We prepare plastic and metal parts for bonding at our customers' plants, using equipment that we build, install and maintain ourselves. We need a guarded robot cell that moves an atmospheric plasma jet over parts lying on a tray. One operator slides the tray in by hand. Nobody may be able to reach in while the arm moves, the jet turns or the plasma burns. The tool must not sink when power fails. No grease or wear dust may fall on the parts, because it would spoil the bond.

The cell must pass a customer's doorway and travel on a pallet truck. Our technicians must be able to repair all of it from catalogue parts and our own drawings, and change the jet's worn tip without taking the jet off. We are a small machine-building shop with two fitters.

| Item | Target or limit |
|---|---|
| Volume | 20 a year |
| Width × depth, shut | 1,100 × 1,350 mm at most |
| Height | 2,200 mm at most |
| Mass | 400 kg at most |
| Tray | 485 mm wide, 450 mm long in the loading direction |
| Surfaces to treat | 20 to 80 mm above the tray's underside, jet 10 mm away |
| Treated field | 200 × 120 mm at least |
| Treating speed | 300 mm/s, reached in 0.1 s |
| Arm payload | 3 kg rated, 6 kg at most |
| Supply | 480 V, 2,600 W; air at 0.5 bar at the jet |
| Site extraction | hose of 154 mm bore, with a flow contact |
| Robot cell safety | ISO 10218-2 |
| Parts and labour | $50,000 a cell |
| Tooling, whole product | $15,000 |

## Design

**Moving a jet over a tray without dirtying it**

The parts lie flat and the jet always points down, so I need x, y, height and rotation. A six-axis arm adds two joints that never earn their cost. A gantry has to straddle a 485 mm tray, which puts its guides and belts beside or above the parts, behind long slots that are hard to seal. A SCARA arm has two rotary joints, each closed by a lip seal, and a vertical quill that two bellows can cover. I choose the SCARA.

A complete bought arm would tie our repairs to one supplier. I therefore buy motors, reducers, bearings and the ball screw spline, and make the links.

The links are 300 and 250 mm. The arm stands at the rear, and the tray enters from the right between two acetal bars 489 mm apart. The arm's foot sits on a 123 mm riser. That lets the nozzle travel from 37 to 187 mm above the table, or 25 to 175 mm above the tray's ledges. Without the riser, the lowest 86 mm of travel would lie below the table top.

**What each axis must push**

Reaching 300 mm/s in 0.1 s means 3 m/s². I take 6 kg at the jet, which can stand 646 mm from the shoulder.

- Shoulder: about 5 kg m² × 3/0.646 = 23 N m. A 400 W servo through 80:1 gives 63 N m, limited by the reducer.
- Elbow: about 1 kg m² × 3/0.346 = 9 N m, against 25 N m from the same motor through 50:1.
- Roll: 6 × 0.096² = 0.055 kg m², so 1.7 N m, against 4.3 N m from 100 W through 15:1.
- Lift: 70 N of weight plus 21 N to accelerate it, against 300 N from 200 W.

The weight of the arm and load tilts the shoulder by about 89 N m. A crossed roller bearing of 50 × 80 × 13 mm takes that in one row. Its catalogue rating still has to be confirmed. At the foot, on a 150 mm bolt square, the same moment is only 0.3 kN per M10 screw.

The roll belt is the busiest small part. At the 12.9 N m peak, on a pitch radius of 28.6 mm, it pulls 450 N. That is too much to hang on the end of a small gearbox shaft, so a yoke carries the shaft's far end.

The lift motor has a brake of 0.64 N m. Through 60/36 teeth and a 20 mm lead it holds 0.64 × 1.67 × 2π/0.02 = 335 N. The roll has no brake, and the screw tries to turn the quill with 70 × 0.02/2π = 0.22 N m. That leaves 0.015 N m at the roll motor, which friction has to hold.

If a drive runs away, an M12 bolt meets a rubber bumper at the shoulder and at the elbow. I estimate 79 J at the shoulder, where the cell's walls keep the arm folded and its inertia near 3 kg m². Over 6 mm that is 13 kN, and the drive adds 137/0.08 = 1.7 kN. The bolt shears at about 61 kN. These forces are means, so the rubber's peak and the cast lug's strength have still to be worked out.

**The hose beside the quill**

The jet needs high voltage, air and a motor cable, all in one 36 mm umbilical. Inside the quill there is only a 14 mm bore, so the umbilical runs outside. I hang the jet 96 mm from the quill's axis and put a hose holder at the same offset on top. With a 44 mm nose on the arm, 96 − 44 − 18 leaves 34 mm between the arm and a hose that hangs straight, and somewhat less where it bows inward. The price is a roll range of ±130°. The arm's own cables and air lines run through the hollow inner arm and loop round each reducer.

**A jet that turns**

The nozzle's 4 mm outlet slants 14°. At a gap of 10 mm it sweeps a ring about 13 mm across. At 2,280 rpm and 300 mm/s the jet advances 7.9 mm a turn, so the rings overlap. A small motor drives the steel casing by a round belt. An earthing brush returns the arc's current, which would otherwise cross the ball bearings. The nozzle unscrews with a hook spanner while a second one holds the casing, and a tubular spanner then reaches the electrode's 5.5 mm hexagon through the thread.

**Waiting for it to stop**

I assume the jet coasts for 1.3 s. A hand at 1.6 m/s covers 2.1 m in that time, so a light curtain would have to stand 2 m away. I use a loading door with a guard lock instead. It opens 3 s after the enable has gone, and only if the rotation sensor is silent. The door laps the flap above it and holds that shut too.

The generator and the pendant stand in a side bay behind a polycarbonate partition. The heavy electrical units stand under the table. A transformer makes 230 V from the 480 V supply.

**Twenty a year on little tooling**

The cost aim and the tooling limit settle the processes. Die-cast links and moulded covers are out. The base and both arms are sand-cast in A356, with walls of about 7 mm in base and inner arm and 5 to 6 mm round the outer arm's tub. They are machined only where something fits or screws on. The covers are printed in PA12 and painted. The frame is 40 mm aluminium profile, sawn and screwed. A welded frame would need machining after welding, and every later bracket would need its own hole. Panels are laser-cut and panes are routed. Hubs and rings are turned.

**Putting it together, and getting back in**

The floor plate, posts and lower rails come first, then the electrical units and the table. The arm is built on the bench, reducer by reducer, and lowered in before the roof. Panes, panels and door close the cell. The lids on the inner arm uncover the joint screws. The air set hangs outside at the rear, so it can be drained with the cell shut.

**Check against the brief**

- Volume: served by the sand castings, printed covers and profile frame. Whether two fitters' hours suffice isn't worked out yet.
- Width and depth: met. It is 955 mm over the stop button and about 1,185 mm from the stop button's cable loop to the air gauge.
- Height: met, 2,030 mm on the long feet that the pallet truck needs.
- Mass: met on estimate. The budget is 318 kg and my sum of the pieces is nearer 341 kg. To be weighed.
- Tray: met, with 4 mm of play. There is 116 mm under the flap, and the light beam crosses 100 mm above the ledges.
- Surface heights: met. The nozzle must stand 30 to 90 mm above the ledges and covers 25 to 175 mm.
- Field: met, at least 230 × 140 mm. A strip 56 to 96 mm deep along the tray's front edge and the last 100 mm at its loading end stay out of reach, so parts must lie clear of both.
- Speed: to be tested. The controller's safe limit of 400 mm/s allows it, but near the tray's front the arm is almost straight, and its joints must accelerate much harder than in the sums above. Their torques there must be worked out first.
- Payload: by the sums above the drives carry 3 and 6 kg. The jet itself is about 4 kg, above the rated load, so full-speed moves need reduced acceleration, to be worked out with the weight of the housing named below and then tested.
- Grease and dust: lip seals and bellows hold the arm's grease back, to be tested. Dust is missed, because the jet's belt and brush run open above the parts. The roof extraction must prove that it carries their dust away. Before release, belt, pulley and brush must also get a closed housing, which the model doesn't have yet. It adds weight to the jet and makes it wider, so its shape has to be worked out together with the arm's limits toward partition and flap. What dust still escapes has to be measured.
- Tool sinking: the lift brake is ample. The unbraked roll is to be tested; if it creeps, its motor needs a brake too.
- Guarding and ISO 10218-2: to be assessed on the built cell, with the coasting time measured. The stop circuits' performance level must be settled before release.
- Supply: not shown. The nameplates' 1,000 + 1,100 + 120 = 2,220 W leave 380 W for losses and the jet's motor. But generator and controller may draw 11 A at 230 V, or 2,530 VA, before the 24 V supply and the transformer's loss. The real input power has to be worked out from the makers' data. Air at 0.5 bar is to be tested.
- Extraction: met. The collar is 154 mm, and the plasma stays off while the flow contact is open.
- Doorway: open, as the brief gives no opening. On a narrow truck the cell needs 955 mm by 2,030 mm plus the truck's lift; the customers' door sizes must be asked for.
- Pallet truck: the forks of a narrow truck fit. They need about 85 mm and find 97 mm under the floor plate; feet 50 mm shorter would leave only 47 mm and call for a pallet. The forks go in from the front or the rear, where the feet leave 626 mm between them. That takes a truck 540 mm wide over its forks, but not one of 685 mm. That one must go in from the left, where they leave 874 mm, and the cell then needs a door more than 1,185 mm wide. I put the cell's centre of gravity about 770 mm up and 20 mm off the middle. On its feet it then tips sideways only at atan((346 − 20)/770), about 23°. How steadily it rides on the forks has still to be worked out.
- Repair and tip change: met by layout. To be timed.
- Cost and tooling: not costed; quotes are needed before release. Profile, sand castings and printed covers serve both.

One weak spot remains: near the cable entry the umbilical may bend to about 133 mm radius, roughly six diameters of its conduit. The makers' least radius for moving use has to be confirmed, and its life tested.

design.py (build123d, millimetres) builds the pieces and their assembly, and ends with product, the parts list, where each made piece names the folder of its shop programs. Its other words: bodies: what moves as one, the first standing still; joins: how the copies of a body hold; joints: a tree, each at 0 in the pose drawn; stops: copies that meet at the end of a range; couples: gears, screws, belts and cables; springs: their two ends; cables: drawn only; order: each copy with the way it comes from, and how far; show: about six seconds of the product at work; yearly: how many are made in a year; spec: the ratings, loads, sizes and flows of such a product; drives: what moves each axis; tools: tool points with their payload; unit: two parts of one bought reducer or screw. Part 1 of 7:

FILE: design.py
"""Atmospheric plasma treatment cell: a guard cabinet, a four-axis SCARA arm and a rotary plasma jet."""

import math
from functools import cache
from types import SimpleNamespace

from build123d import *


# ---------------------------------------------------------------- Cabinet
WIDTH, DEPTH, HEIGHT = 840, 1090, 1980
POST, SMALL_POST = 40, 30  # T-slot profiles 40 x 40 slot 8, and 30 x 30 slot 6
SLOT, LIP, SLOT_DEPTH, CORE = 8, 4.5, 12.2, 6.8
FLOOR_Z, FLOOR_T = 62, 15  # top of the floor plate
GROUND_Z = -50  # the feet stand here; at the end the whole cell is lifted onto z = 0
FORK_ROOM = FLOOR_Z - FLOOR_T - GROUND_Z  # under the floor plate; a pallet truck's forks need about 85
TABLE_Z, TABLE_T = 812, 20
ROOF_Z = 1782  # underside of the roof rails
POST_TOP = HEIGHT - 4
RAIL_Z = (FLOOR_Z + POST / 2, TABLE_Z - TABLE_T - POST / 2, ROOF_Z + POST / 2)
POST_X, INSIDE_X = WIDTH / 2 - POST / 2, WIDTH / 2 - POST
POST_Y = (POST / 2, DEPTH - POST / 2)
BAY_X = -213  # middle of the bay posts
MID_RAIL_Y, ARM_RAIL_Y = 550, 740
CORE_THREAD, UPRIGHT_THREAD, TABLE_THREAD, KEY_HOLE, SUNK_HEAD = 22, 14, 12, 7, 7
FOOT_X, FOOT_Y, FOOT_D = 346, 75, 66
PANEL_T, PANEL_TOP, PANEL_SCREW_Z = 3, 815, (103, 762)
PANEL_HOLE_AT, PANEL_HOLE = (275, 809), 4
BUTTONS, BUTTON_HOLE = {"Reset": ((-460, 630), "blue"), "Start": ((-410, 630), "green")}, 22.3  # in the panel of the loading side
FASCIA_T, BAND_T, BAND_H, BAND_SCREW_X = 4, 6, 48, 282
PANE_T, PANE_GAP, PANE_NOTCH = 6, 2, 60
BLOCK_L, BLOCK_W, BLOCK_H, BLOCK_SCREW = 28, 25, 24, 18  # panel blocks
BLOCK_Z, SIDE_BLOCK_Z = (900, 1300, 1700), (1175, 1520, 1740)
PARTITION_GAP = 5  # under the roof pane
PANE_HOLES = ((115, 995), (212, 995))
GROMMET_AT, GROMMET_D = (272, 905), 14
BRACKET_T, BRACKET_HOLE = 6, 0.6  # angle brackets: leg, and the screw's place as a share of the size
BRACKET_RIBS, RIB_GAP, RIB_H = (0.42, 0.55, 0.66, 0.55, 0.42), 2.4, 0.6  # their cheeks are ribbed: the grooves' lengths as shares of the size
FLAP_SEAM, FLAP_LOW, FLAP_END, FLAP_GAP = 1131, 940, 60, 4
FLAP_STOP_Z, FLAP_STOP_X, FLAP_STOP_H, FLAP_STOP_L, BUFFER_AT, BUFFER_T = 992, (-15, 9), 30, 36, 29, 3  # x from the post's groove
CATCH, CATCH_SIDE, STRIKE = (10, 4.5), 8, (12, 1.5, 14)  # a pot magnet beside each buffer holds 25 N; the hinges' friction leaves 17 N on the two
SWITCH, MAGNET, SWITCH_GAP = (40, 30, 18), (16, 30, 13), 3  # the flap's interlock is surely on within 5 and surely off beyond 15: at 5 degrees
SWITCH_SCREWS, MAGNET_SCREWS = ((-10, -11), (-10, 11)), ((0, -9), (0, 9))
HINGE_Y, HINGE_W, HINGE_LEAF, HINGE_T, HINGE_PIN = (230, 600, 970), 60, 47, 3, 6
HINGE_HOLES, HINGE_TORQUE = ((-18, 30), (18, 30)), 0.8  # N m each; the flap's weight asks 1.8 of its three, the door's 1.4
DOOR_LEAF, DOOR_HINGE_HOLES, DOOR_STUDS, DOOR_STUD_L = (32, 22), ((-22, -15), (22, -15)), ((-9, 15), (9, 15)), 14  # the open door's narrow leaves keep the fixed ones' screws free
DOOR_SEAM, DOOR_LAP, DOOR_T, DOOR_HINGE_X = PANEL_TOP + FLAP_GAP / 2, 15, 5, (-400, 0, 400)  # a door shuts the tray's opening, and laps the flap; it hangs open
HANDLE, HANDLE_Z, HANDLE_SCREWS = (120, 28, 2 * HINGE_PIN), 920, ((-48, 0), (48, 0))  # the open door rests on it
LOCK_Z, LOCK_X, LOCK_H, LOCK_L, LOCK_SCREWS, LOCK_SUNK = 876, (-20, 12), 116, 40, ((0, -44), (0, 10)), 11  # the door's lock on the far post; x from the groove
ACTUATOR_AT, ACTUATOR, ACTUATOR_BLADE, ACTUATOR_SCREWS = (475, 914), (16, 40, 5), (3, 14, 24), ((0, -14), (0, 14))
STRIP_Z, STRIP_W, STRIP_T, STRIP_SCREWS, STRIP_PITCH = 965, 20, 5, 6, 160
PORT_AT, PORT_FLANGE, PORT_D, PORT_WALL, PORT_H, PORT_T, PORT_BOLTS = (-100, 357), 200, 154, 2, 110, 3, 180
ROOF_SCREW_Y = (200, 890)
STOP_Z, STOP_W, STOP_H, STOP_BASE, STOP_LID, STOP_SCREW = 1008, 68, 85, 26, 36, 26
PENDANT_AT, PENDANT_R, PENDANT_STUD = (-256, 165, 1396), 108, (40, 48)
PENDANT_CAP, PENDANT_STEP = 69, (-53, 62)  # the seam of its cap, and the step under its screen
TAG, TAG_T, TAG_PITCH, TAG_Z = (68, 32), 1.5, 56, 1270  # a blank name plate on the back of the near bay post
HOLDER_Z, HOLDER_H, HOLDER_T, HOLDER_END, HOLDER_SCREW = 1400, 150, 3, 235, 50
STUD_NECK, STUD_CONE, HOLDER_SLOT, HOLDER_MOUTH = HOLDER_T + 0.2, 4, 8.6, (22, 14)  # the pendant's studs, and the slots' width and flare
HOOK_AT = (-160, MID_RAIL_Y - POST / 2, RAIL_Z[2])

# ---------------------------------------------------------------- On the table
FIXTURE_X, FIXTURE_Y, BAR_W = (-115, 375), (125, 690), 45
NEAR_BAR_H, FAR_BAR_H, SLIDE_T, LEDGE, BAR_SCREW_X = 33, 45, 12, 14, (-80, 60, 200, 340)
NEAR_LEDGE_X, SLIDE_LEAD_IN = -62, 1.5  # where the near bar's ledge begins, and the slides' chamfer
LEFT_SLIDE_X, LEFT_SLIDE_W, RIGHT_SLIDE_X, RIGHT_SLIDE_W = -96, 60, 372, 36
SLIDE_Y, SLIDE_L, SLIDE_PITCH = 426, 428, 150
SENSOR_BLOCK_AT, SENSOR_BLOCK, SENSOR_BLOCK_SCREWS = (-117, 190), (90, 34, 54), (-35, -12)
FAR_SENSOR_AT = (-134, 622)  # on the left slide
UPRIGHT_X, UPRIGHT_Y, GUARD_TOP, GUARD = 329, (95, 765), 970, (42, 28, 4)
BARRIER_X, BARRIER_Y, BARRIER_W, BARRIER_H, BARRIER_FOOT, BARRIER_T, BEAM_H = 277, (82, 742), 30, 133, 36, 2, 112
GUSSET_H, GUSSET_TOP = 78, 9
ENTRY_W, ENTRY_H, ENTRY_RIM, ENTRY_LONG, ENTRY_SHORT = 54, 17, 15, 116, 68  # cable entry frames
HOSE_ENTRY, BAY_ENTRY, FRONT_ENTRY = (-162, 425), (-318, 269), (230, 76)
SENSOR_WAYS, LEAD_D = ((366, 1005), (277, 800), (366, 1026)), 4  # for the leads of the flap's switch, the far light barrier and the door's lock
GENERATOR_AT, GENERATOR = (-314, 520), (148, 380, 456)
HOOD_X, HOOD_KNEE, HOOD_CREST, HOOD_END, HOOD_W, HOOD_T, HOOD_FOOT = -160, 1045, -4, 65, 127, 1.5, 30
HOOD_WINDOW = (-90, 100, 84)  # its middle, length and width

# ---------------------------------------------------------------- Under the table
TRANSFORMER_AT, TRANSFORMER = (-170, 200), (300, 200, 290)
HV_UNIT_AT, HV_UNIT = (-200, 560), (220, 300, 230)
CONTROLLER_AT, CONTROLLER = (170, 560), (350, 380, 180)
GEAR_Y, GEAR_W, GEAR_H, GEAR_FOOT, GEAR_T, DIN_Z, DIN_L = 980, 620, 420, 45, 3, 330, 520
VENT_Z = (180, 620)  # air comes in low and leaves under the table
EARTH_AT, END_STUD, SIDE_STUD = (300, 900), (-250, 450), (350, 450)  # in floor plate and table, and inside the panels
ISOLATOR_AT, ISOLATOR_SCREWS = (90, 560), ((-24, 0), (24, 0))  # in the rear panel
UNIT_EAR = 14  # from a unit's side to its foot screws
MAINS_INLET, AIR_INLET, VALVE_INLET = (200, 560), (335, 250), (335, 430)  # in the rear panel
EXTRACTOR_INLET, EXTRACTOR_THREAD = (335, 560), 16  # the socket for the extractor's flow switch, M12 of IEC 61076-2-101
AIR_SET_AT, AIR_SET_SCREWS, AIR_PORT = (210, 330), ((-60, 0), (60, 0)), (48, 23)  # outside the rear panel: it is read, set and drained with the cabinet shut

# ---------------------------------------------------------------- Arm
SHOULDER_AT, RISER_H, RISER_THREAD = (154, 872), 123, 28
INNER_LINK, OUTER_LINK, JET_OFFSET = 300, 250, 96
SHOULDER_ANGLE, ELBOW_ANGLE, ROLL_ANGLE = -94, 34, -77
ELBOW_LIMIT, STROKE, RISE = 147.5, 150, 32
SHOULDER_LIMITS = (-152, -60)  # the bare arm turns 152 each way; in the cell its inner link would strike the side pane at -52
ROLL_LIMIT = 130  # the bare quill turns 360 each way; in the cell the umbilical would meet the outer arm at 136
STOCK, DRAFT, COVE = 2.5, 1.2, 3  # of the castings
FOOT, FOOT_T, BOLT_SQUARE = 175, 14, 150
DOWEL_SPOTS, DOWEL_DEPTH = ((-81, 0), (81, 0)), (12, 8)  # in the riser and in the foot
FOOT_DOWEL, DOWEL_FLOAT = (6, 16), 1  # the second dowel of the foot, and of the jet, lies in a slot with so much room each way toward the first
DOWEL_SLIP = 0.02  # the joints' dowels are pressed into the hubs and slip into the inner arm, which takes stock reamers of 5.02 and 4.02
BASE_R, BASE_H, BASE_WALL, CROWN_R, CHAMBER_R = 74, 287, 7, 72, 59
BOX_X, BOX_W, BOX_Z, BOX_WALL = -125, 110, (30, 261.5), 10
BOX_SCREWS = [(y, z) for y in (-50, 50) for z in (46, 146, 246)]
HOOD_SCREWS = [(-109, y) for y in (-25, 25)]
HATCH_Z, HATCH_H, HATCH_ANGLE, HATCH_SCREW, HATCH_T = 83, 84, 56, (22, 36), 1.5
PLUG_AT, PLUG_THREADS = ((-22, 105), (22, 105)), (25, 20)  # power and signal: neither plug fits the other's socket
BASE_AIR_Z, BASE_SOCKETS = 62, ((-22, 222), (22, 222))  # where the user's air lines and wires leave the base
BOARD, BOARD_HOLES, BOARD_Z, STANDOFF = (70, 50, 1.6), (62, 42), 172, 10
STOP_R, STOP_ANGLES, ELBOW_STOP_R, ELBOW_STOP_ANGLE = 80, (-43.5, 180), 82, 169  # the bolts' heads meet the bumpers about a degree past the ranges
STOP_BOLT, STOP_THREAD, LUG_R, LUG_Z, LUG_BLEND = 12, 23, 13, 252, 11  # M12 of class 12.9, in lugs on the base's crown
STOP_BLOCK, STOP_BLOCK_PITCH, STOP_BLOCK_M, STOP_GRIP, STOP_GAP = (48, 24), 24, 10, 7, 2
SHOULDER_BLOCK_AT, ELBOW_BLOCK_AT, STOP_SEAT = (87, -7), (78, 0), 20  # the arms' walls are cast this thick under blocks and bolts
BUMPER, BUMPER_T, BUMPER_X = (34, 16), 8, -6  # NBR of 90 Shore A
SHOULDER_SPLINE_Z, ELBOW_SPLINE_Z = 232, 39  # the circular splines' faces
DECK, SPLINE_SEAT, SPIGOT = 14, 2, 6
SHOULDER_LOOP_R, ELBOW_LOOP_R, WAY = 53.5, 45.2, (8, 33)  # the harness's rolling loops and its slots
TRUNK_D, AIR_LINE_D, TRUNK_SIDE, GRIP_L, GRIP_HEAD = 6, 4, 10.5, 4, 3  # its lines, and the grommets that anchor them in the slots
AIR_LINES, LOOP_SLACK = ((1.4, -5), (-1.4, -2.1), (-1.4, 2.1), (1.4, 5)), 230  # the air lines' places in a slot, and a loop's length in degrees
ARM_Z, ARM_W, ARM_FLAT, ARM_H, ARM_WALL, ARM_ENDS = 308, 108, 98, 47, 7, (-62, INNER_LINK + 52)
CAP_T, CAP_SCREWS = 8, [(y, z) for y in (-44.5, 44.5) for z in (-15.5, 15.5)]
CAP_PANEL = (78, 33, 1)  # sunk in each end cap's face
WINDOW_D, LID, LID_T, LID_SCREWS = 64, 84, 5, 66
SKIRT_R, SKIRT_WALL, SKIRT_H, SKIRT_T, SKIRT_PAD, SKIRT_BOLTS = 61, 3.5, 19, 4, 1, 80
OUTER_Z, TUB_H, TUB_WALL, TUB_FLOOR = 66, 53, 5.5, 7
HALF_W, NOSE_R, REAR, REAR_R, TAPER_FROM = 56, 44, -72, 30, 50
RING_R, RING_H, ELBOW_CHAMBER_R = 52, 17, 49.5
COVER_CROWN = ((-76, 137), (-35, 154), (20, 159), (80, 154), (140, 140), (195, 117), (235, 92), (266, 61), (298, 4))
COVER_WALL, COVER_STEP, COVER_LEAN, COVER_EDGE = 2.5, 1, 3.5, 9
CHANNEL_X, CHANNEL_W, CHANNEL_IN, CHANNEL_FLOOR = (45, 195), 15, 8.5, 3.5
NECK_D, NECK_TOP, NECK_BLEND, CUFF = 45, 124, 3, 12
USER_AT, USER_TILT, USER_PLATE, USER_SCREWS = (134, 149), 6, (86, 54, 2), (76, 44)
USER_AIR, USER_SOCKETS, SOCKET_CUT, USER_BUTTON = [(16, y) for y in (-16.5, -5.5, 5.5, 16.5)], (-24, -8), (10, 30), (31, 0)
LAMP_X, LAMP_Z = 198, 128
UNDER_R, UNDER_BOLTS, UNDER_CUP, UNDER_DEPTH = 43, 79, 36, 28
BREATHER_D, BREATHER_MOUTH = 8, 2.5  # the lower bellows breathes into the arm: holes at the rim of the race's flange, and the bottom cover's chamfer under them
PLATE_T, LIFT_PLATE, ROLL_PLATE, PLATE_SCREW_Y = 5, (64, 92, 13, 15), (44, 92, 4, 12), 40  # length, width, corner, screws
NUT_PLATE_T, NUT_PLATE_SCREWS = 8, [(x, y) for x in (-34, -10) for y in (-36.5, 36.5)]
QUILL_D, QUILL_BORE, QUILL_Z, LEAD = 20, 14, (-141, 351), 20
QUILL_FLAT = (1, 24)  # depth and length; it clocks the tool and marks the roll's zero
NUT_D, NUT_L, NUT_BOLTS, RACE_D, RACE_FLANGE, RACE_T, RACE_BOLTS = 36, 49, 28, 48, 64, 6, 56
# GT belt profiles: pitch, from the pitch line to the tooth's root and to the back, half a tooth and half a groove at root and tip, and their depths.
GT3 = SimpleNamespace(pitch=3, land=0.38, back=0.8, tooth=(0.85, 0.45, 1.05), groove=(1, 0.7, 1.25))
GT5 = SimpleNamespace(pitch=5, land=0.57, back=1.2, tooth=(1.45, 0.75, 1.9), groove=(1.7, 1.2, 2.15))
# The two stages. At peak torque the lift's belt pulls 110 N of the 180 that it may, and the roll's 450 N of 700, with 11 teeth in mesh.
LIFT = SimpleNamespace(form=GT3, wide=9, teeth=36, nut_teeth=60, belt=159, z=38, bore=11)
ROLL = SimpleNamespace(form=GT5, wide=20, teeth=24, nut_teeth=36, belt=68, z=10, bore=10)
PULLEY_RIM, PULLEY_FLANGE, PULLEY_HUB, PULLEY_SUNK = 2, 1.2, 7, 4
PULLEY_PILOT = (42, 2.5)  # a collar, bored H7, centres each nut's pulley on the nut's ground body within 0.02
ROLL_GEAR, ROLL_KEY, KEY_RISE = 10, (3, 25), 1.2  # the gearbox's shaft has a key of DIN 6885
YOKE_X, YOKE_W, YOKE_Z, YOKE_JAW, YOKE_SCREWS = (-36, 17), 32, 3.5, (-23, 9.5, 43), ((-29, -9), (-29, 9))  # a yoke carries that shaft's end
YOKE_BEARING, YOKE_SHOULDER, YOKE_CLEAR, YOKE_THREAD = (10, 19, 5), 17, 0.5, 13
BRAKE_D, GEARBOX_H = 56, 36
STOP_RING_D, STOP_RING_H = 36, 12
OVERTRAVEL, LIFT_BUFFER_T = 2, 6  # beyond each end of the stroke: free way, then a rubber ring
CIRCLIP_T, CIRCLIP_GROOVE, CIRCLIP_SLOT = 1.2, 19, 1.3  # DIN 471 for 20, behind each stop ring
CIRCLIP_B, CIRCLIP_LUG, CIRCLIP_WIDE, CIRCLIP_HOLE, CIRCLIP_GAP = 2.6, 4, 4, 2, 3.6  # its width, and its lugs
BELLOWS_D, BELLOWS_ROOT, FOLDS, UPPER_BELLOWS, LOWER_BELLOWS = 75, 50, 12, 138, 53
CLAMP_SLIT, TOOL_CLAMP_H, TOOL_W, TOOL_BACK, TOOL_PLATE, TOOL_DROP = 2, 26, 48, 26, 14, 35
TOOL_SHOULDER, TOOL_WAY = 3, 16  # the quill's end seats on this floor
HOSE_D, HOSE_EYE, HOSE_HOLDER_T, HOLDER_W, HOLDER_BACK = 36, 47, 12, 32, 24
HOSE_THROAT, HOSE_LEAN, HOSE_LEAN_WAY = 42, 25, 96  # the umbilical leans through the eye, so that its arch keeps a radius of 150 under the roof
SLING_SQUEEZE = 0.5  # the hanger's sleeve is drawn tight on the umbilical

# Strain wave gears with their output bearings
SHOULDER = SimpleNamespace(size=25, ratio=80, spline_d=85, spline_w=10, spline_bolts=75, spline_m=4, teeth_d=63.5, cup=31.8, boss_d=40, boss_t=5.3, pilot_d=20, cup_bolts=30,
                           bearing=(50, 80, 13), track_d=64.3, bearing_z=36, case_d=96, room_d=65, retainer_bolts=88, seal=(60, 72, 7), arm_bolts=38, arm_m=5, dowel=(5, 16),
                           deck_bore=62, flange_d=96, flange_bolts=86)
ELBOW = SimpleNamespace(size=20, ratio=50, spline_d=70, spline_w=7.5, spline_bolts=62, spline_m=3, teeth_d=50.8, cup=28.5, boss_d=32, boss_t=4.3, pilot_d=16, cup_bolts=24,
                        bearing=(40, 65, 10), track_d=52, bearing_z=33, case_d=80, room_d=53, retainer_bolts=72.6, seal=(48, 62, 7), arm_bolts=30, arm_m=4, dowel=(4, 12),
                        deck_bore=52, flange_d=82, flange_bolts=73)
RETAINER_T, HUB_PILOT, WASHER_T, FLANGE_T, BOSS_FLOOR, SHIM = 9.5, 4, 3, 9, 15, 0.1
SEAL_RING_H, SEAL_RING_PRESS, LEAD_IN, LOAD_WASHER_T, HUB_THREAD = 10, 0.04, 0.8, 2, 9.5
DRAW_GAP = 0.3  # between hub and arm, so that the screws clamp the bearing's inner ring at its least width too
FACE_CORD, FACE_GROOVE = 1, (1.5, 0.75)  # O-rings seal both faces of the circular spline, inside its screws, and the retainer's joint; the groove's width and depth
# Servo motors: flange; stator, brake and encoder length, bolt circle and screw, pilot, shaft and its length.
SERVO_400 = SimpleNamespace(flange=60, stator=92, brake=0, encoder=28, bolts=70, m=5, pilot=50, shaft=14, reach=30)
SERVO_200 = SimpleNamespace(flange=60, stator=62, brake=32, encoder=24, bolts=70, m=5, pilot=50, shaft=11, reach=30)
SERVO_100 = SimpleNamespace(flange=40, stator=54, brake=0, encoder=20, bolts=46, m=4, pilot=30, shaft=8, reach=20)
EAR_T, FLAT, TIGHT = 6, 0.5, 0.015  # a motor's ears, a shaft's flat, and a bearing seat's interference

# ---------------------------------------------------------------- Jet; heights run from the nozzle's tip
TIP_Z = -342  # under the outer arm
JET_R, MOTOR_X, JET_PLATE_T = 30, 48, 12
JET_BLOCK_Z, JET_SEAM_Z, JET_COVER_Z, JET_NECK_Z, JET_TOP, JET_LID_T, JET_COVER_T = 149, 191, 212, 226, 283, 10, 1
JET_PLATE_Z, JET_MOUNT, JET_PLATE_SCREWS = 160, (12, 182), [(y, z) for y in (-21, 21) for z in (169, 202)]
JET_COVER_SCREWS = [(x, z) for x in (-36, 20) for z in (219, 278)]
JET_EARTH_AT, JET_VENT = (20, 159), (33, 202, 3)  # a screw in the bearing block's side; the motor's vent: angle, height and size
JET_DOWEL, JET_DOWEL_Z = (5, 16), (172, 220)
NOZZLE_D, NOZZLE_L, OUTLET_D, OUTLET_ANGLE = 21, 21, 4, 14
CASING_D, CASING_STEP, BELL_D, BELL_Z, BELT_Z, ROUND_BELT, SPIN_PULLEY_D = 37, 62, 55, (120, 147), 137, 3, 18
JET_BEARING, JET_BEARING_Z, JET_SPACER = (25, 37, 7), 123, 6
TUBE_BORE, TUBE_Z, CEMENT = 19, (100, 234), 0.1
TUBE_CLAMP, TUBE_SCREW_Z, TUBE_THREAD = (-21, 5, 13), (158, 181), 14  # the bearing block is slit, and clamps the support tube all round: its screws' place, thread and seat
CERAMIC_D, TUBE_RING_Z, TUBE_CORD, TUBE_GROOVE = 18.8, (115, 226), 1.5, (21.2, 2)  # the ceramic floats in two O-rings, free of the steel's strain and growth
BOOT_LAP, BOOT_CLIP_Z, SPIGOT_GAP, SPIGOT_BORE = 13, (239, 260), 1, 12  # the boot is clipped on the ceramic's head and on the conduit's spigot
CERAMIC_Z, CERAMIC_HEAD, CERAMIC_BORE, CERAMIC_MOUTH, BOOT_D = (80, 250), 21, 14, 12, 25
INSERT_Z, PIN_L, ELECTRODE_FLATS = 100, 19, 5.5  # the pin's tip stands under 10 from the casing's throat, and 10 kV strikes across 12
SPIN_MOTOR, SPIN_MOTOR_Z, SPIN_BOLTS, SPIN_PILOT, MOTOR_ROOM, SPIN_SCREW_Z = (36, 60, 5), 155, 25, 16, 38, 6
NOZZLE_BORE, NOZZLE_FLOOR, NOZZLE_RELIEF, STEM_RELIEF, JET_THREAD, COVER_THREAD = 6, 10.2, 4.7, 1.45, 12.5, 6.5
ROTATION_SENSOR_AT, PULSE_NOTCH = (0, -23.5), (12, 1.5)  # two notches in the casing's rim give the sensor its pulses
SENSOR_THREAD, SENSOR_LOCK_Z, SENSOR_LOCK_SUNK = (8, 1), 157, 15  # M8 x 1 of IEC 60947-5-2; a set screw locks its gap
SNAP_RING, KEY_PIN, KEY_PIN_Z = (38.2, 33.6, 1.5), 3, (15, 28)  # flat wire ring SB 37; holes for hook spanners in nozzle and casing
BRUSH_AT, BRUSH_H, BRUSH_LEAD_AT = (29, 25), 25, (-24, 24)
CONDUIT_D, MOTOR_CABLE_D, CONDUIT_GLAND, MOTOR_GLAND = 21, 13, (32, 36, 31), (20, 24, 25)  # glands: thread, flats and height
GLAND_INSERT, GLAND_SQUEEZE = (26, (12, 27)), 0.8  # the rubber ring that the gland's nut squeezes onto the spigot

COARSE = {3: 0.5, 4: 0.7, 5: 0.8, 6: 1, 8: 1.25, 10: 1.5, 12: 1.75, 20: 1.5, 32: 1.5}
CLEAR = {3: 3.4, 4: 4.5, 5: 5.5, 6: 6.6, 8: 9, 10: 11}
COUNTERBORE = {3: 6.2, 4: 8.2, 5: 9.8, 6: 11, 8: 14.5, 10: 17}
UP, DOWN = (Align.CENTER, Align.CENTER, Align.MIN), (Align.CENTER, Align.CENTER, Align.MAX)
CUT = Mode.SUBTRACT


# ================================================================ Features
def polar(r, angle):
    return r * math.cos(math.radians(angle)), r * math.sin(math.radians(angle))


def ring_of(d, count, start=0):
    return [polar(d / 2, start + 360 * k / count) for k in range(count)]


def corners_of(length, width, at=(0, 0)):
    return [(at[0] + x * length / 2, at[1] + y * width / 2) for x in (-1, 1) for y in (-1, 1)]


def above(z):
    return Plane.XY.offset(z)


def below(z):
    """A face that looks down; holes on it keep their x and y."""
    return Plane((0, 0, z), (1, 0, 0), (0, 0, -1))


def spots(face, points):
    flip = -1 if face.z_dir.Z < -0.999 else 1
    return [face.location * Pos(x, flip * y) for x, y in points]


def block(x, y, z, mode=Mode.ADD):
    with Locations((min(x), min(y), min(z))):
        Box(abs(x[1] - x[0]), abs(y[1] - y[0]), abs(z[1] - z[0]), align=Align.MIN, mode=mode)


def barrel(d, z, at=(0, 0), mode=Mode.ADD):
    with Locations((*at, min(z))):
        Cylinder(d / 2, abs(z[1] - z[0]), align=UP, mode=mode)


def drill(face, points, d, depth):
    with Locations(*spots(face, points)):
        Cylinder(d / 2, depth, align=DOWN, mode=CUT)


def tap(face, points, m, depth):
    """A blind thread, drilled three pitches deeper."""
    drill(face, points, m, depth)
    drill(face, points, round(m - COARSE[m], 1), depth + 3 * COARSE[m])


def counterbore(face, points, m, head, depth):
    drill(face, points, COUNTERBORE[m], head)
    drill(face, points, CLEAR[m], depth)


def countersink(face, points, m, depth):
    """For ISO 10642."""
    drill(face, points, CLEAR[m], depth)
    with Locations(*spots(face, points)):
        Cone(m / 2, 1.12 * m, 0.62 * m, align=DOWN, mode=CUT)


def half_section(*corners):
    """The sketch of a round piece: (radius, height), with a chamfer as a third figure."""
    points = []
    for before, here, after in zip(corners[-1:] + corners, corners, corners[1:] + corners[:1]):
        at = Vector(here[:2])
        points += [at + (Vector(other[:2]) - at).normalized() * here[2] for other in (before, after)] if len(here) > 2 else [at]
    with BuildSketch(Plane.XZ) as section:
        Polygon(*points, align=None)
    return section.sketch


def cast_section(*corners):
    """The same for a casting: a third figure is a radius."""
    with BuildSketch(Plane.XZ) as section:
        Polygon(*[corner[:2] for corner in corners], align=None)
        for r, z, radius in [corner for corner in corners if len(corner) > 2]:
            fillet(section.vertices().sort_by_distance((r, z, 0))[0], radius)
    return section.sketch


def outline(points, radius=0, on=Plane.XY):
    with BuildSketch(on) as shape:
        Polygon(*points, align=None)
        if radius:
            fillet(shape.vertices(), radius)
    return shape.sketch


def rounded(length, width, radius, at=(0, 0), on=Plane.XY):
    with BuildSketch(on) as shape:
        with Locations(at):
            RectangleRounded(length, width, radius)
    return shape.sketch


def disc(on, radius, at=(0, 0)):
    with BuildSketch(on) as shape:
        with Locations(at):
            Circle(radius)
    return shape.sketch


def slots(points, length, width, turn=0, on=Plane.XY):
    with BuildSketch(on) as shape:
        with Locations(*points):
            SlotOverall(length, width, rotation=turn)
    return shape.sketch


def dowel_slot(face, at, d, turn=0):
    """As wide as the dowel, H7: it clocks the piece and leaves the dowels' distance free."""
    return slots([at], d + 2 * DOWEL_FLOAT, d, turn, face)


def upward(shape, amount, mode=Mode.ADD):
    extrude(shape, amount, dir=(0, 0, 1), mode=mode)


def fold_section(t, steps):
    """The section of a folded sheet in XZ. Steps are straights and (angle, inner radius); the metal lies above the first straight."""
    at, heading, sides = Vector(0, 0), 0, ([], [])
    across = lambda angle, far: Vector(polar(far, angle + 90))
    for step in steps:
        if isinstance(step, tuple):
            angle, r = step
            reach = r + t if angle > 0 else -r
            centre = at + across(heading, reach)
            for side, lift in zip(sides, (0, t)):
                side.append(Edge.make_three_point_arc(*(centre + across(heading + angle * f, lift - reach) for f in (0, 0.5, 1))))
            heading += angle
            at = centre - across(heading, reach)
        else:
            end = at + Vector(polar(step, heading))
            for side, lift in zip(sides, (0, t)):
                side.append(Edge.make_line(at + across(heading, lift), end + across(heading, lift)))
            at = end
    return Plane.XZ * Face(Wire([*sides[0], *sides[1], Edge.make_line((0, 0), (0, t)), Edge.make_line(at, at + across(heading, t))]))


def angle_fold(foot, leg, t):
    """An angle by its outside sizes, bent at one and a half thicknesses."""
    return foot - 2.5 * t, (90, 1.5 * t), leg - 2.5 * t


# ================================================================ Cabinet
def profile_lines(size):
    """Outline and voids of the T-slot profile; the 30 is the 40 at three quarters, with a core for M6."""
    half, f = POST / 2, size / POST
    groove = [(6.1, half), (6.1, half - 0.8), (SLOT / 2, half - 0.8), (SLOT / 2, half - LIP), (10, half - LIP), (10, 12.5), (5.3, half - SLOT_DEPTH)]
    corner = [(half - 4 + x, half - 4 + y) for x, y in (polar(4, a) for a in (0, 22.5, 45, 67.5, 90))]
    quarter = corner + groove + [(-x, y) for x, y in groove[::-1]]
    turned = lambda points, k: [tuple(f * v for v in ((x, y), (-y, x), (-x, -y), (y, -x))[k]) for x, y in points]
    void = [(12.5, 14), (14, 12.5), (18, 12.5), (18, 16.6), (16.6, 18), (12.5, 18)]
    return [p for k in range(4) for p in turned(quarter, k)], [turned(void, k) for k in range(4)], CORE if size == POST else 5


def profile(size=POST):
    rim, voids, core = profile_lines(size)
    with BuildSketch() as section:
        Polygon(*rim, align=None)
        for void in voids:
            Polygon(*void, align=None, mode=CUT)
        Circle(core / 2, mode=CUT)
    return section.sketch


POST_L, BAY_POST_L, CROSS_RAIL_L, SIDE_RAIL_L = POST_TOP - FLOOR_Z, ROOF_Z - TABLE_Z, WIDTH - 2 * POST, DEPTH - 2 * POST
UPRIGHT_L = GUARD_TOP - GUARD[2] - TABLE_Z


def make_corner_post():
    with BuildPart() as post:
        upward(profile(), POST_L)
        drill(below(0), [(0, 0)], 8, CORE_THREAD)
        for face in (Plane.XZ, Plane.YZ):  # the key reaches the rails' screws through these
            drill(face.offset(POST / 2), [(0, z - FLOOR_Z) for z in RAIL_Z], KEY_HOLE, POST)
    return post.part


def make_bay_post():
    with BuildPart() as post:
        upward(profile(), BAY_POST_L)
        drill(below(0), [(0, 0)], 8, CORE_THREAD)
    return post.part


def make_cross_rail():
    with BuildPart() as rail:
        upward(profile(), CROSS_RAIL_L)
        for end in (below(0), above(CROSS_RAIL_L)):
            drill(end, [(0, 0)], 8, CORE_THREAD)
    return rail.part


def make_side_rail():
    with BuildPart() as rail:
        upward(profile(), SIDE_RAIL_L)
        for end in (below(0), above(SIDE_RAIL_L)):
            drill(end, [(0, 0)], 8, CORE_THREAD)
        drill(Plane.YZ.offset(POST / 2), [(0, y - POST) for y in (MID_RAIL_Y, ARM_RAIL_Y)], KEY_HOLE, POST)
    return rail.part


def make_upright():
    with BuildPart() as post:
        upward(profile(SMALL_POST), UPRIGHT_L)
        for end in (below(0), above(UPRIGHT_L)):
            drill(end, [(0, 0)], 6, UPRIGHT_THREAD)
        drill(Plane.XZ.offset(SMALL_POST / 2), [(0, BRACKET_HOLE * SMALL_POST + 2)], 5, SMALL_POST)
    return post.part


POST_SPOTS = [(x, y) for x in (-POST_X, POST_X) for y in POST_Y]
FOOT_SPOTS = corners_of(2 * FOOT_X, DEPTH - 2 * FOOT_Y, (0, DEPTH / 2))
unit_feet = lambda size, at=(0, 0): corners_of(size[0] - 40, size[1] + 2 * UNIT_EAR, at)
FLOOR_UNIT_SPOTS = unit_feet(TRANSFORMER, TRANSFORMER_AT) + unit_feet(HV_UNIT, HV_UNIT_AT) + unit_feet(CONTROLLER, CONTROLLER_AT)
GEAR_SPOTS = [(x, GEAR_Y - GEAR_FOOT + 15) for x in (-250, 0, 250)]


def make_floor_plate():
    with BuildPart() as plate:
        upward(rounded(WIDTH, DEPTH, 4, (0, DEPTH / 2)), FLOOR_T)
        drill(above(FLOOR_T), POST_SPOTS, CLEAR[8], FLOOR_T)
        drill(above(FLOOR_T), FOOT_SPOTS, 12, FLOOR_T)
        drill(above(FLOOR_T), FLOOR_UNIT_SPOTS + GEAR_SPOTS, 6, FLOOR_T)
        drill(above(FLOOR_T), [EARTH_AT], 5, FLOOR_T)
    return plate.part


def notched_deck():
    """The plan of table and roof, notched round the posts."""
    inner = POST + 1
    with BuildSketch() as deck:
        with Locations((0, DEPTH / 2)):
            Rectangle(WIDTH, DEPTH)
        with Locations(*corners_of(WIDTH, DEPTH, (0, DEPTH / 2))):
            RectangleRounded(2 * inner, 2 * inner, 6.5, mode=CUT)
    return deck.sketch


TABLE_SCREW_SPOTS = [(x, y) for x in (-POST_X, POST_X) for y in (130, 960)] + [(20, ARM_RAIL_Y), (220, ARM_RAIL_Y)] + [(-200, MID_RAIL_Y), (200, MID_RAIL_Y)]
BAY_SPOTS = [(BAY_X, y) for y in POST_Y]
UPRIGHT_SPOTS = [(UPRIGHT_X, y) for y in UPRIGHT_Y]
RISER_SPOTS = corners_of(BOLT_SQUARE, BOLT_SQUARE, SHOULDER_AT)
NEAR_BAR_Y, FAR_BAR_Y, BAR_X = FIXTURE_Y[0] + BAR_W / 2, FIXTURE_Y[1] - BAR_W / 2, sum(FIXTURE_X) / 2
NEAR_BAR_SPOTS = [(x, NEAR_BAR_Y) for x in BAR_SCREW_X]
FAR_BAR_SPOTS = [(x, FAR_BAR_Y + LEDGE / 2) for x in BAR_SCREW_X]
SLIDE_SPOTS = [(x, SLIDE_Y + k * SLIDE_PITCH) for x in (LEFT_SLIDE_X, RIGHT_SLIDE_X) for k in (-1, 0, 1)]
SENSOR_BLOCK_SPOTS = [(SENSOR_BLOCK_AT[0] + x, SENSOR_BLOCK_AT[1]) for x in SENSOR_BLOCK_SCREWS]
POST_BRACKET_SPOTS = [(s * (INSIDE_X - BRACKET_HOLE * POST), y) for s in (-1, 1) for y in POST_Y]
UPRIGHT_BRACKET_SPOTS = [(UPRIGHT_X, y + s * (SMALL_POST / 2 + BRACKET_HOLE * SMALL_POST + 2)) for y, s in zip(UPRIGHT_Y, (-1, 1))]
BARRIER_SPOTS = [(BARRIER_X + x, y + s * (BARRIER_FOOT - 12)) for y, s in zip(BARRIER_Y, (-1, 1)) for x in (-7, 7)]
ENTRIES = ((HOSE_ENTRY, ENTRY_W, ENTRY_LONG), (BAY_ENTRY, ENTRY_LONG, ENTRY_W), (FRONT_ENTRY, ENTRY_W, ENTRY_SHORT))
ENTRY_SPOTS = [p for at, a, b in ENTRIES for p in corners_of(a - ENTRY_RIM, b - ENTRY_RIM, at)]
GENERATOR_SPOTS = unit_feet(GENERATOR, GENERATOR_AT)
HOOD_SPOTS = [(HOOD_X - HOOD_FOOT + 11, SHOULDER_AT[1] + y) for y in (-40, 40)]
TABLE_EDGE = Plane((WIDTH / 2, DEPTH / 2, TABLE_T - TABLE_Z), (0, 1, 0), (1, 0, 0))
DOOR_HINGE_SPOTS, DOOR_STUD_SPOTS = ([(x + a, DOOR_SEAM + b) for x in DOOR_HINGE_X for a, b in points] for points in (DOOR_HINGE_HOLES, DOOR_STUDS))


def cable_ways():
    return [rounded(max(a - 2 * ENTRY_RIM, 38), max(b - 2 * ENTRY_RIM, 38), 14, at) for at, a, b in ENTRIES] + [rounded(*HOOD_WINDOW[1:], 16, (HOOD_WINDOW[0], SHOULDER_AT[1]))]


def make_table():
    top = above(TABLE_T)
    with BuildPart() as table:
        upward(notched_deck(), TABLE_T)
        for way in cable_ways():
            upward(way, TABLE_T, CUT)
        countersink(top, TABLE_SCREW_SPOTS, 6, TABLE_T)
        countersink(below(0), BAY_SPOTS, 8, TABLE_T)
        countersink(below(0), UPRIGHT_SPOTS, 6, TABLE_T)
        drill(top, SENSOR_WAYS, CLEAR[8], TABLE_T)
        drill(top, RISER_SPOTS, CLEAR[10], TABLE_T)
        drill(top, NEAR_BAR_SPOTS + FAR_BAR_SPOTS + SLIDE_SPOTS + SENSOR_BLOCK_SPOTS + POST_BRACKET_SPOTS + GENERATOR_SPOTS, 6, TABLE_T)
        tap(top, UPRIGHT_BRACKET_SPOTS + BARRIER_SPOTS + ENTRY_SPOTS + HOOD_SPOTS, 5, TABLE_THREAD)
        tap(below(0), [EARTH_AT], 5, TABLE_THREAD)
        tap(TABLE_EDGE, DOOR_HINGE_SPOTS, 5, TABLE_THREAD)
    return table.part


def panel(half, screws):
    return outline([(-half, FLOOR_Z), (half, FLOOR_Z), (half, PANEL_TOP), (-half, PANEL_TOP)], 2), [(x, z) for x in (-screws, screws) for z in PANEL_SCREW_Z]


def end_panel():
    shape, screws = panel(WIDTH / 2, POST_X)
    with BuildPart() as sheet:
        upward(shape, PANEL_T)
        drill(above(PANEL_T), screws, CLEAR[6], PANEL_T)
    return sheet.part


def make_front_panel():
    with BuildPart() as sheet:
        add(end_panel())
        drill(above(PANEL_T), [PANEL_HOLE_AT], PANEL_HOLE, PANEL_T)
    return sheet.part


def make_rear_panel():
    with BuildPart() as sheet:
        add(end_panel())
        drill(above(PANEL_T), [MAINS_INLET], 20.5, PANEL_T)
        drill(above(PANEL_T), [AIR_INLET], 14.5, PANEL_T)
        drill(above(PANEL_T), [VALVE_INLET], 12.5, PANEL_T)
        drill(above(PANEL_T), [EXTRACTOR_INLET], EXTRACTOR_THREAD + 0.5, PANEL_T)
        drill(Plane((*AIR_SET_AT, PANEL_T)), AIR_SET_SCREWS, CLEAR[5], PANEL_T)
        drill(Plane((*ISOLATOR_AT, PANEL_T)), [(0, 0)], 12, PANEL_T)
        drill(Plane((*ISOLATOR_AT, PANEL_T)), ISOLATOR_SCREWS, CLEAR[4], PANEL_T)
    return sheet.part


def make_side_panel():
    shape, screws = panel(DEPTH / 2, DEPTH / 2 - POST / 2)
    with BuildPart() as sheet:
        upward(shape, PANEL_T)
        drill(above(PANEL_T), screws, CLEAR[6], PANEL_T)
        upward(slots([(x, z) for x in (-300, -100, 100, 300) for low in VENT_Z for z in range(low, low + 100, 20)], 120, 8), PANEL_T, CUT)
    return sheet.part


def make_loading_panel():
    with BuildPart() as sheet:
        add(make_side_panel())
        drill(above(PANEL_T), [at for at, _ in BUTTONS.values()], BUTTON_HOLE, PANEL_T)
        drill(above(PANEL_T), DOOR_HINGE_SPOTS, CLEAR[5], PANEL_T)
    return sheet.part


HANDLE_SPOTS = [(x, HANDLE_Z + z) for x, z in HANDLE_SCREWS]
ACTUATOR_SPOTS = [(ACTUATOR_AT[0] + x, ACTUATOR_AT[1] + z) for x, z in ACTUATOR_SCREWS]


def make_loading_door():
    half, low, high = DEPTH / 2 - FLAP_END, DOOR_SEAM + FLAP_GAP / 2, FLAP_LOW + DOOR_LAP
    with BuildPart() as door:
        upward(outline([(-half, low), (half, low), (half, high), (-half, high)], 3), DOOR_T)
        drill(above(DOOR_T), DOOR_STUD_SPOTS, CLEAR[5], DOOR_T)
        drill(above(DOOR_T), HANDLE_SPOTS + ACTUATOR_SPOTS, CLEAR[4], DOOR_T)
    return door.part


END_BAND_X, SIDE_BAND_X = (-BAND_SCREW_X, BAND_SCREW_X), (-400, 400)


def crown_sheet(half, top, t, screws, sunk):
    with BuildPart() as sheet:
        upward(outline([(-half, ROOF_Z), (half, ROOF_Z), (half, top), (-half, top)], 1), t)
        if sunk:
            countersink(above(t), [(x, RAIL_Z[2]) for x in screws], 6, t)
        else:
            drill(above(t), [(x, RAIL_Z[2]) for x in screws], 8.5, t)  # room to expand
    return sheet.part


def make_end_fascia():
    return crown_sheet(WIDTH / 2, HEIGHT, FASCIA_T, END_BAND_X, False)


def make_side_fascia():
    return crown_sheet(DEPTH / 2 + FASCIA_T, HEIGHT, FASCIA_T, SIDE_BAND_X, False)


def make_end_band():
    return crown_sheet(WIDTH / 2 + FASCIA_T, ROOF_Z + BAND_H, BAND_T, END_BAND_X, True)


def make_side_band():
    return crown_sheet(DEPTH / 2 + FASCIA_T + BAND_T, ROOF_Z + BAND_H, BAND_T, SIDE_BAND_X, True)


PANE_Z = (TABLE_Z + 4, ROOF_Z - PANE_GAP)
PANE_HOLE = 7.5  # oversize, for expansion
BAY_EDGES, MAIN_EDGES = (-INSIDE_X, BAY_X - POST / 2), (BAY_X + POST / 2, INSIDE_X)
MAIN_BLOCKS = [(MAIN_EDGES[0], 1, z) for z in BLOCK_Z] + [(MAIN_EDGES[1], -1, z) for z in BLOCK_Z]
BAY_BLOCKS = [(BAY_EDGES[0], 1, z) for z in BLOCK_Z] + [(BAY_EDGES[1], -1, z) for z in BLOCK_Z[::2]]
long_blocks = lambda heights: [(y, way, z) for y, way in ((POST, 1), (DEPTH - POST, -1)) for z in heights]
block_holes = lambda blocks: [(edge + way * BLOCK_SCREW, z) for edge, way, z in blocks]

def make_rear_pane():
    (left, right), (low, high) = (MAIN_EDGES[0] + PANE_GAP, MAIN_EDGES[1] - PANE_GAP), PANE_Z
    with BuildPart() as pane:  # two corners are cut away round the angle brackets
        upward(outline([(left, low), (right - PANE_NOTCH, low), (right, low + PANE_NOTCH), (right, high), (left + PANE_NOTCH, high), (left, high - PANE_NOTCH)], 3), PANE_T)
        drill(above(PANE_T), block_holes(MAIN_BLOCKS), PANE_HOLE, PANE_T)
    return pane.part


def make_front_pane():
    with BuildPart() as pane:
        add(make_rear_pane())
        drill(above(PANE_T), PANE_HOLES, 9, PANE_T)
        drill(above(PANE_T), [GROMMET_AT], GROMMET_D, PANE_T)
    return pane.part


def make_bay_pane():
    (left, right), (low, high) = (BAY_EDGES[0] + PANE_GAP, BAY_EDGES[1] - PANE_GAP), PANE_Z
    with BuildPart() as pane:
        upward(outline([(left + PANE_NOTCH, low), (right, low), (right, high - PANE_NOTCH), (right - PANE_NOTCH, high), (left, high), (left, low + PANE_NOTCH)], 3), PANE_T)
        drill(above(PANE_T), block_holes(BAY_BLOCKS), PANE_HOLE, PANE_T)
    return pane.part


def long_pane(low, high, end):
    return outline([(end, low), (DEPTH - end, low), (DEPTH - end, high), (end, high)], 3)


def make_partition():
    """It reaches up to the roof pane, and is notched round the roof's middle rail."""
    near, far, (low, notch), top = POST + PANE_GAP, DEPTH - POST - PANE_GAP, PANE_Z, ROOF_Z + POST - PARTITION_GAP
    before, behind = (MID_RAIL_Y + s * (POST / 2 + PANE_GAP) for s in (-1, 1))
    with BuildPart() as pane:
        upward(outline([(near, low), (far, low), (far, top), (behind, top), (behind, notch), (before, notch), (before, top), (near, top)], 6), PANE_T)
        drill(above(PANE_T), block_holes(long_blocks(BLOCK_Z)), PANE_HOLE, PANE_T)
    return pane.part


hinge_spots = lambda way: [(y + a, FLAP_SEAM + way * b) for y in HINGE_Y for a, b in HINGE_HOLES]
STRIP_SPOTS = [(DEPTH / 2 + STRIP_PITCH * (k - (STRIP_SCREWS - 1) / 2), STRIP_Z) for k in range(STRIP_SCREWS)]
MAGNET_AT = (DEPTH - POST - FLAP_STOP_L - SWITCH[2] + MAGNET[0] / 2, FLAP_STOP_Z)
MAGNET_SPOTS = [(MAGNET_AT[0] + y, MAGNET_AT[1] + z) for y, z in MAGNET_SCREWS]
STRIKE_SPOTS = [(DEPTH / 2 + s * (DEPTH / 2 - POST - BUFFER_AT), FLAP_STOP_Z + s * CATCH_SIDE) for s in (-1, 1)]


def make_side_pane():
    with BuildPart() as pane:
        upward(long_pane(FLAP_SEAM + FLAP_GAP / 2, PANE_Z[1], POST + PANE_GAP), PANE_T)
        drill(above(PANE_T), block_holes(long_blocks(SIDE_BLOCK_Z)), PANE_HOLE, PANE_T)
        drill(above(PANE_T), hinge_spots(1), CLEAR[5], PANE_T)
    return pane.part


def make_flap():
    with BuildPart() as pane:
        upward(long_pane(FLAP_LOW, FLAP_SEAM - FLAP_GAP / 2, FLAP_END), PANE_T)
        drill(above(PANE_T), hinge_spots(-1) + STRIP_SPOTS + STRIKE_SPOTS, CLEAR[5], PANE_T)
        drill(above(PANE_T), MAGNET_SPOTS, CLEAR[4], PANE_T)
    return pane.part


STRIP_L = DEPTH - 2 * FLAP_END - 20


def make_flap_strip():
    with BuildPart() as strip:
        Box(STRIP_L, STRIP_W, STRIP_T, align=UP)
        drill(above(STRIP_T), [(y - DEPTH / 2, 0) for y, _ in STRIP_SPOTS], 5, STRIP_T)
    return strip.part


TONGUE = (SLOT - 0.2, 3)
FLAP_STOP_FACE, CATCH_SPOT, CATCH_SUNK = Plane.YZ.offset(FLAP_STOP_X[1]), [(CATCH_SIDE, BUFFER_AT)], CATCH[1] + STRIKE[1] - BUFFER_T
CATCH_SEAT = CATCH[0] + 0.1


def flap_stop_plan():
    return rounded(FLAP_STOP_X[1] - FLAP_STOP_X[0], FLAP_STOP_H, 1, (sum(FLAP_STOP_X) / 2, 0))


def make_flap_stop():
    """It stands on a post at z = 0, keyed into the groove; the far one also carries the flap's switch."""
    with BuildPart() as piece:
        upward(flap_stop_plan(), FLAP_STOP_L)
        Box(TONGUE[0], FLAP_STOP_H, TONGUE[1], align=DOWN)
        counterbore(above(FLAP_STOP_L), [(0, 0)], 6, SUNK_HEAD, FLAP_STOP_L + TONGUE[1])
        Box(SLOT, COUNTERBORE[6], TONGUE[1], align=DOWN, mode=CUT)  # the tongue is parted at the screw
        tap(above(FLAP_STOP_L), SWITCH_SCREWS, 4, 9)
        drill(FLAP_STOP_FACE, CATCH_SPOT, CATCH_SEAT, CATCH_SUNK)
    return piece.part


SLEEVE_D, SLEEVE_HOLE, SLEEVE_LIP = 10, 10.5, (14, 1)  # steel sleeves keep the screws' force off the plastics
ROOF_SPOTS = [(x, y) for x in (-POST_X, POST_X) for y in ROOF_SCREW_Y]
PORT_SPOTS = [(PORT_AT[0] + x, PORT_AT[1] + y) for x, y in ring_of(PORT_BOLTS, 4, 45)]


def make_roof_pane():
    with BuildPart() as pane:
        upward(notched_deck(), PANE_T)
        drill(above(PANE_T), ROOF_SPOTS, SLEEVE_HOLE, PANE_T)
        drill(above(PANE_T), [PORT_AT], PORT_D + 8, PANE_T)
        drill(above(PANE_T), PORT_SPOTS, CLEAR[5], PANE_T)
    return pane.part


def make_port_flange():
    with BuildPart() as flange:
        barrel(PORT_FLANGE, (0, PORT_T))
        drill(above(PORT_T), [(0, 0)], PORT_D - 2 * PORT_WALL, PORT_T)
        drill(above(PORT_T), ring_of(PORT_BOLTS, 4, 45), CLEAR[5], PORT_T)
    return flange.part


def make_port_collar():
    with BuildPart() as collar:
        barrel(PORT_D, (0, PORT_H))
        barrel(PORT_D - 2 * PORT_WALL, (0, PORT_H), mode=CUT)
    return collar.part


HOLDER_FOOT, HOLDER_LEG = BAY_X + 10 - PENDANT_AT[0], HOLDER_END - POST
HOLDER_FOLD = angle_fold(HOLDER_FOOT, HOLDER_LEG, HOLDER_T)


def make_name_plate():
    with BuildPart() as plate:
        upward(rounded(*TAG, 5, (TAG_PITCH / 2, 0)), TAG_T)
        drill(above(TAG_T), [(0, 0), (TAG_PITCH, 0)], CLEAR[6], TAG_T)
    return plate.part


def make_pendant_holder():
    seat, leg = PENDANT_AT[2] + PENDANT_STUD[1] - 4 - HOLDER_Z, Plane.YZ.offset(HOLDER_FOOT)
    with BuildPart() as holder:
        extrude(fold_section(HOLDER_T, HOLDER_FOLD), HOLDER_H / 2, both=True)
        drill(above(HOLDER_T), [(10, s * HOLDER_SCREW) for s in (-1, 1)], CLEAR[6], HOLDER_T)
        studs = [(seat + 30, PENDANT_AT[1] - POST + s * PENDANT_STUD[0]) for s in (-1, 1)]
        extrude(slots(studs, 60, HOLDER_SLOT, on=leg), -HOLDER_T, mode=CUT)  # the pendant's studs drop in
        for _, y in studs:
            mouth = [(HOLDER_H / 2 - deep, y + s * wide / 2) for s in (1, -1) for wide, deep in ((HOLDER_MOUTH[0], 0), (HOLDER_SLOT, HOLDER_MOUTH[1]))[::s]]
            extrude(outline(mouth, on=leg), HOLDER_T, both=True, mode=CUT)
    return holder.part


GEAR_FOLD = angle_fold(GEAR_FOOT, GEAR_H, GEAR_T)
DIN_SCREWS = (-DIN_L / 2 + 12, DIN_L / 2 - 12)


def make_switchgear_plate():
    with BuildPart() as plate:
        extrude(fold_section(GEAR_T, GEAR_FOLD), GEAR_W / 2, both=True)
        drill(above(GEAR_T), [(15, x) for x, _ in GEAR_SPOTS], CLEAR[6], GEAR_T)
        drill(Plane.YZ.offset(GEAR_FOOT), [(x, DIN_Z) for x in DIN_SCREWS], CLEAR[5], GEAR_T)
    return plate.part


# ================================================================ On the table
def make_riser():
    with BuildPart() as riser:
        Box(FOOT, FOOT, RISER_H, align=UP)
        for face in (above(RISER_H), below(0)):
            tap(face, corners_of(BOLT_SQUARE, BOLT_SQUARE), 10, RISER_THREAD)
        drill(above(RISER_H), DOWEL_SPOTS, FOOT_DOWEL[0], DOWEL_DEPTH[0])
    return riser.part


BAR_L, BAR_SINK = FIXTURE_X[1] - FIXTURE_X[0], SLEEVE_LIP[0] + 0.5
NEAR_BAR_HOLES, FAR_BAR_HOLES = ([(x - BAR_X, y) for x in BAR_SCREW_X] for y in (0, LEDGE / 2))


def near_bar_plan():
    """With the tray's ledge, which ends short of the sensor block."""
    x, y, start = BAR_L / 2, BAR_W / 2, NEAR_LEDGE_X - BAR_X
    with BuildSketch() as shape:
        Polygon((-x, -y), (x, -y), (x, y + LEDGE), (start, y + LEDGE), (start, y), (-x, y), align=None)
        root, *corners = shape.vertices().sort_by_distance((start, y, 0))
        fillet(corners, 2)
        fillet(shape.vertices().sort_by_distance(root)[0], 8.5)
    return shape.sketch


def make_near_bar():
    with BuildPart() as bar:
        upward(near_bar_plan(), NEAR_BAR_H)
        block((-BAR_L, BAR_L), (BAR_W / 2, BAR_W), (SLIDE_T, NEAR_BAR_H), CUT)  # the tray's ledge
        drill(above(NEAR_BAR_H), NEAR_BAR_HOLES, BAR_SINK, SUNK_HEAD)
        drill(above(NEAR_BAR_H), NEAR_BAR_HOLES, SLEEVE_HOLE, NEAR_BAR_H)
    return bar.part


def make_far_bar():
    with BuildPart() as bar:
        upward(rounded(BAR_L, BAR_W, 2), FAR_BAR_H)
        block((-BAR_L, BAR_L), (-BAR_W, LEDGE - BAR_W / 2), (SLIDE_T, FAR_BAR_H), CUT)  # the tray's ledge
        drill(above(FAR_BAR_H), FAR_BAR_HOLES, BAR_SINK, FAR_BAR_H - NEAR_BAR_H + SUNK_HEAD)
        drill(above(FAR_BAR_H), FAR_BAR_HOLES, SLEEVE_HOLE, FAR_BAR_H)
    return bar.part


def slide(width):
    with BuildPart() as bar:
        upward(rounded(SLIDE_L, width, 2), SLIDE_T)
        chamfer(bar.edges().group_by(Axis.Z)[-1], SLIDE_LEAD_IN)
        countersink(above(SLIDE_T), [(k * SLIDE_PITCH, 0) for k in (-1, 0, 1)], 6, SLIDE_T)
    return bar.part


TRAY_SENSOR_SCREWS = ((16, 0), (34, 0))
FAR_SENSOR_SPOTS = [(FAR_SENSOR_AT[1] - SLIDE_Y, LEFT_SLIDE_X - FAR_SENSOR_AT[0] - x) for x, _ in TRAY_SENSOR_SCREWS]


def make_left_slide():
    with BuildPart() as bar:
        add(slide(LEFT_SLIDE_W))
        drill(above(SLIDE_T), FAR_SENSOR_SPOTS, 3, SLIDE_T)
    return bar.part


def make_right_slide():
    return slide(RIGHT_SLIDE_W)


def make_sensor_block():
    length, width, high = SENSOR_BLOCK
    with BuildPart() as piece:
        upward(rounded(length, width, 2), high)
        counterbore(above(high), [(x, 0) for x in SENSOR_BLOCK_SCREWS], 6, SUNK_HEAD, high)
        tap(above(high), TRAY_SENSOR_SCREWS, 3, 10)
    return piece.part
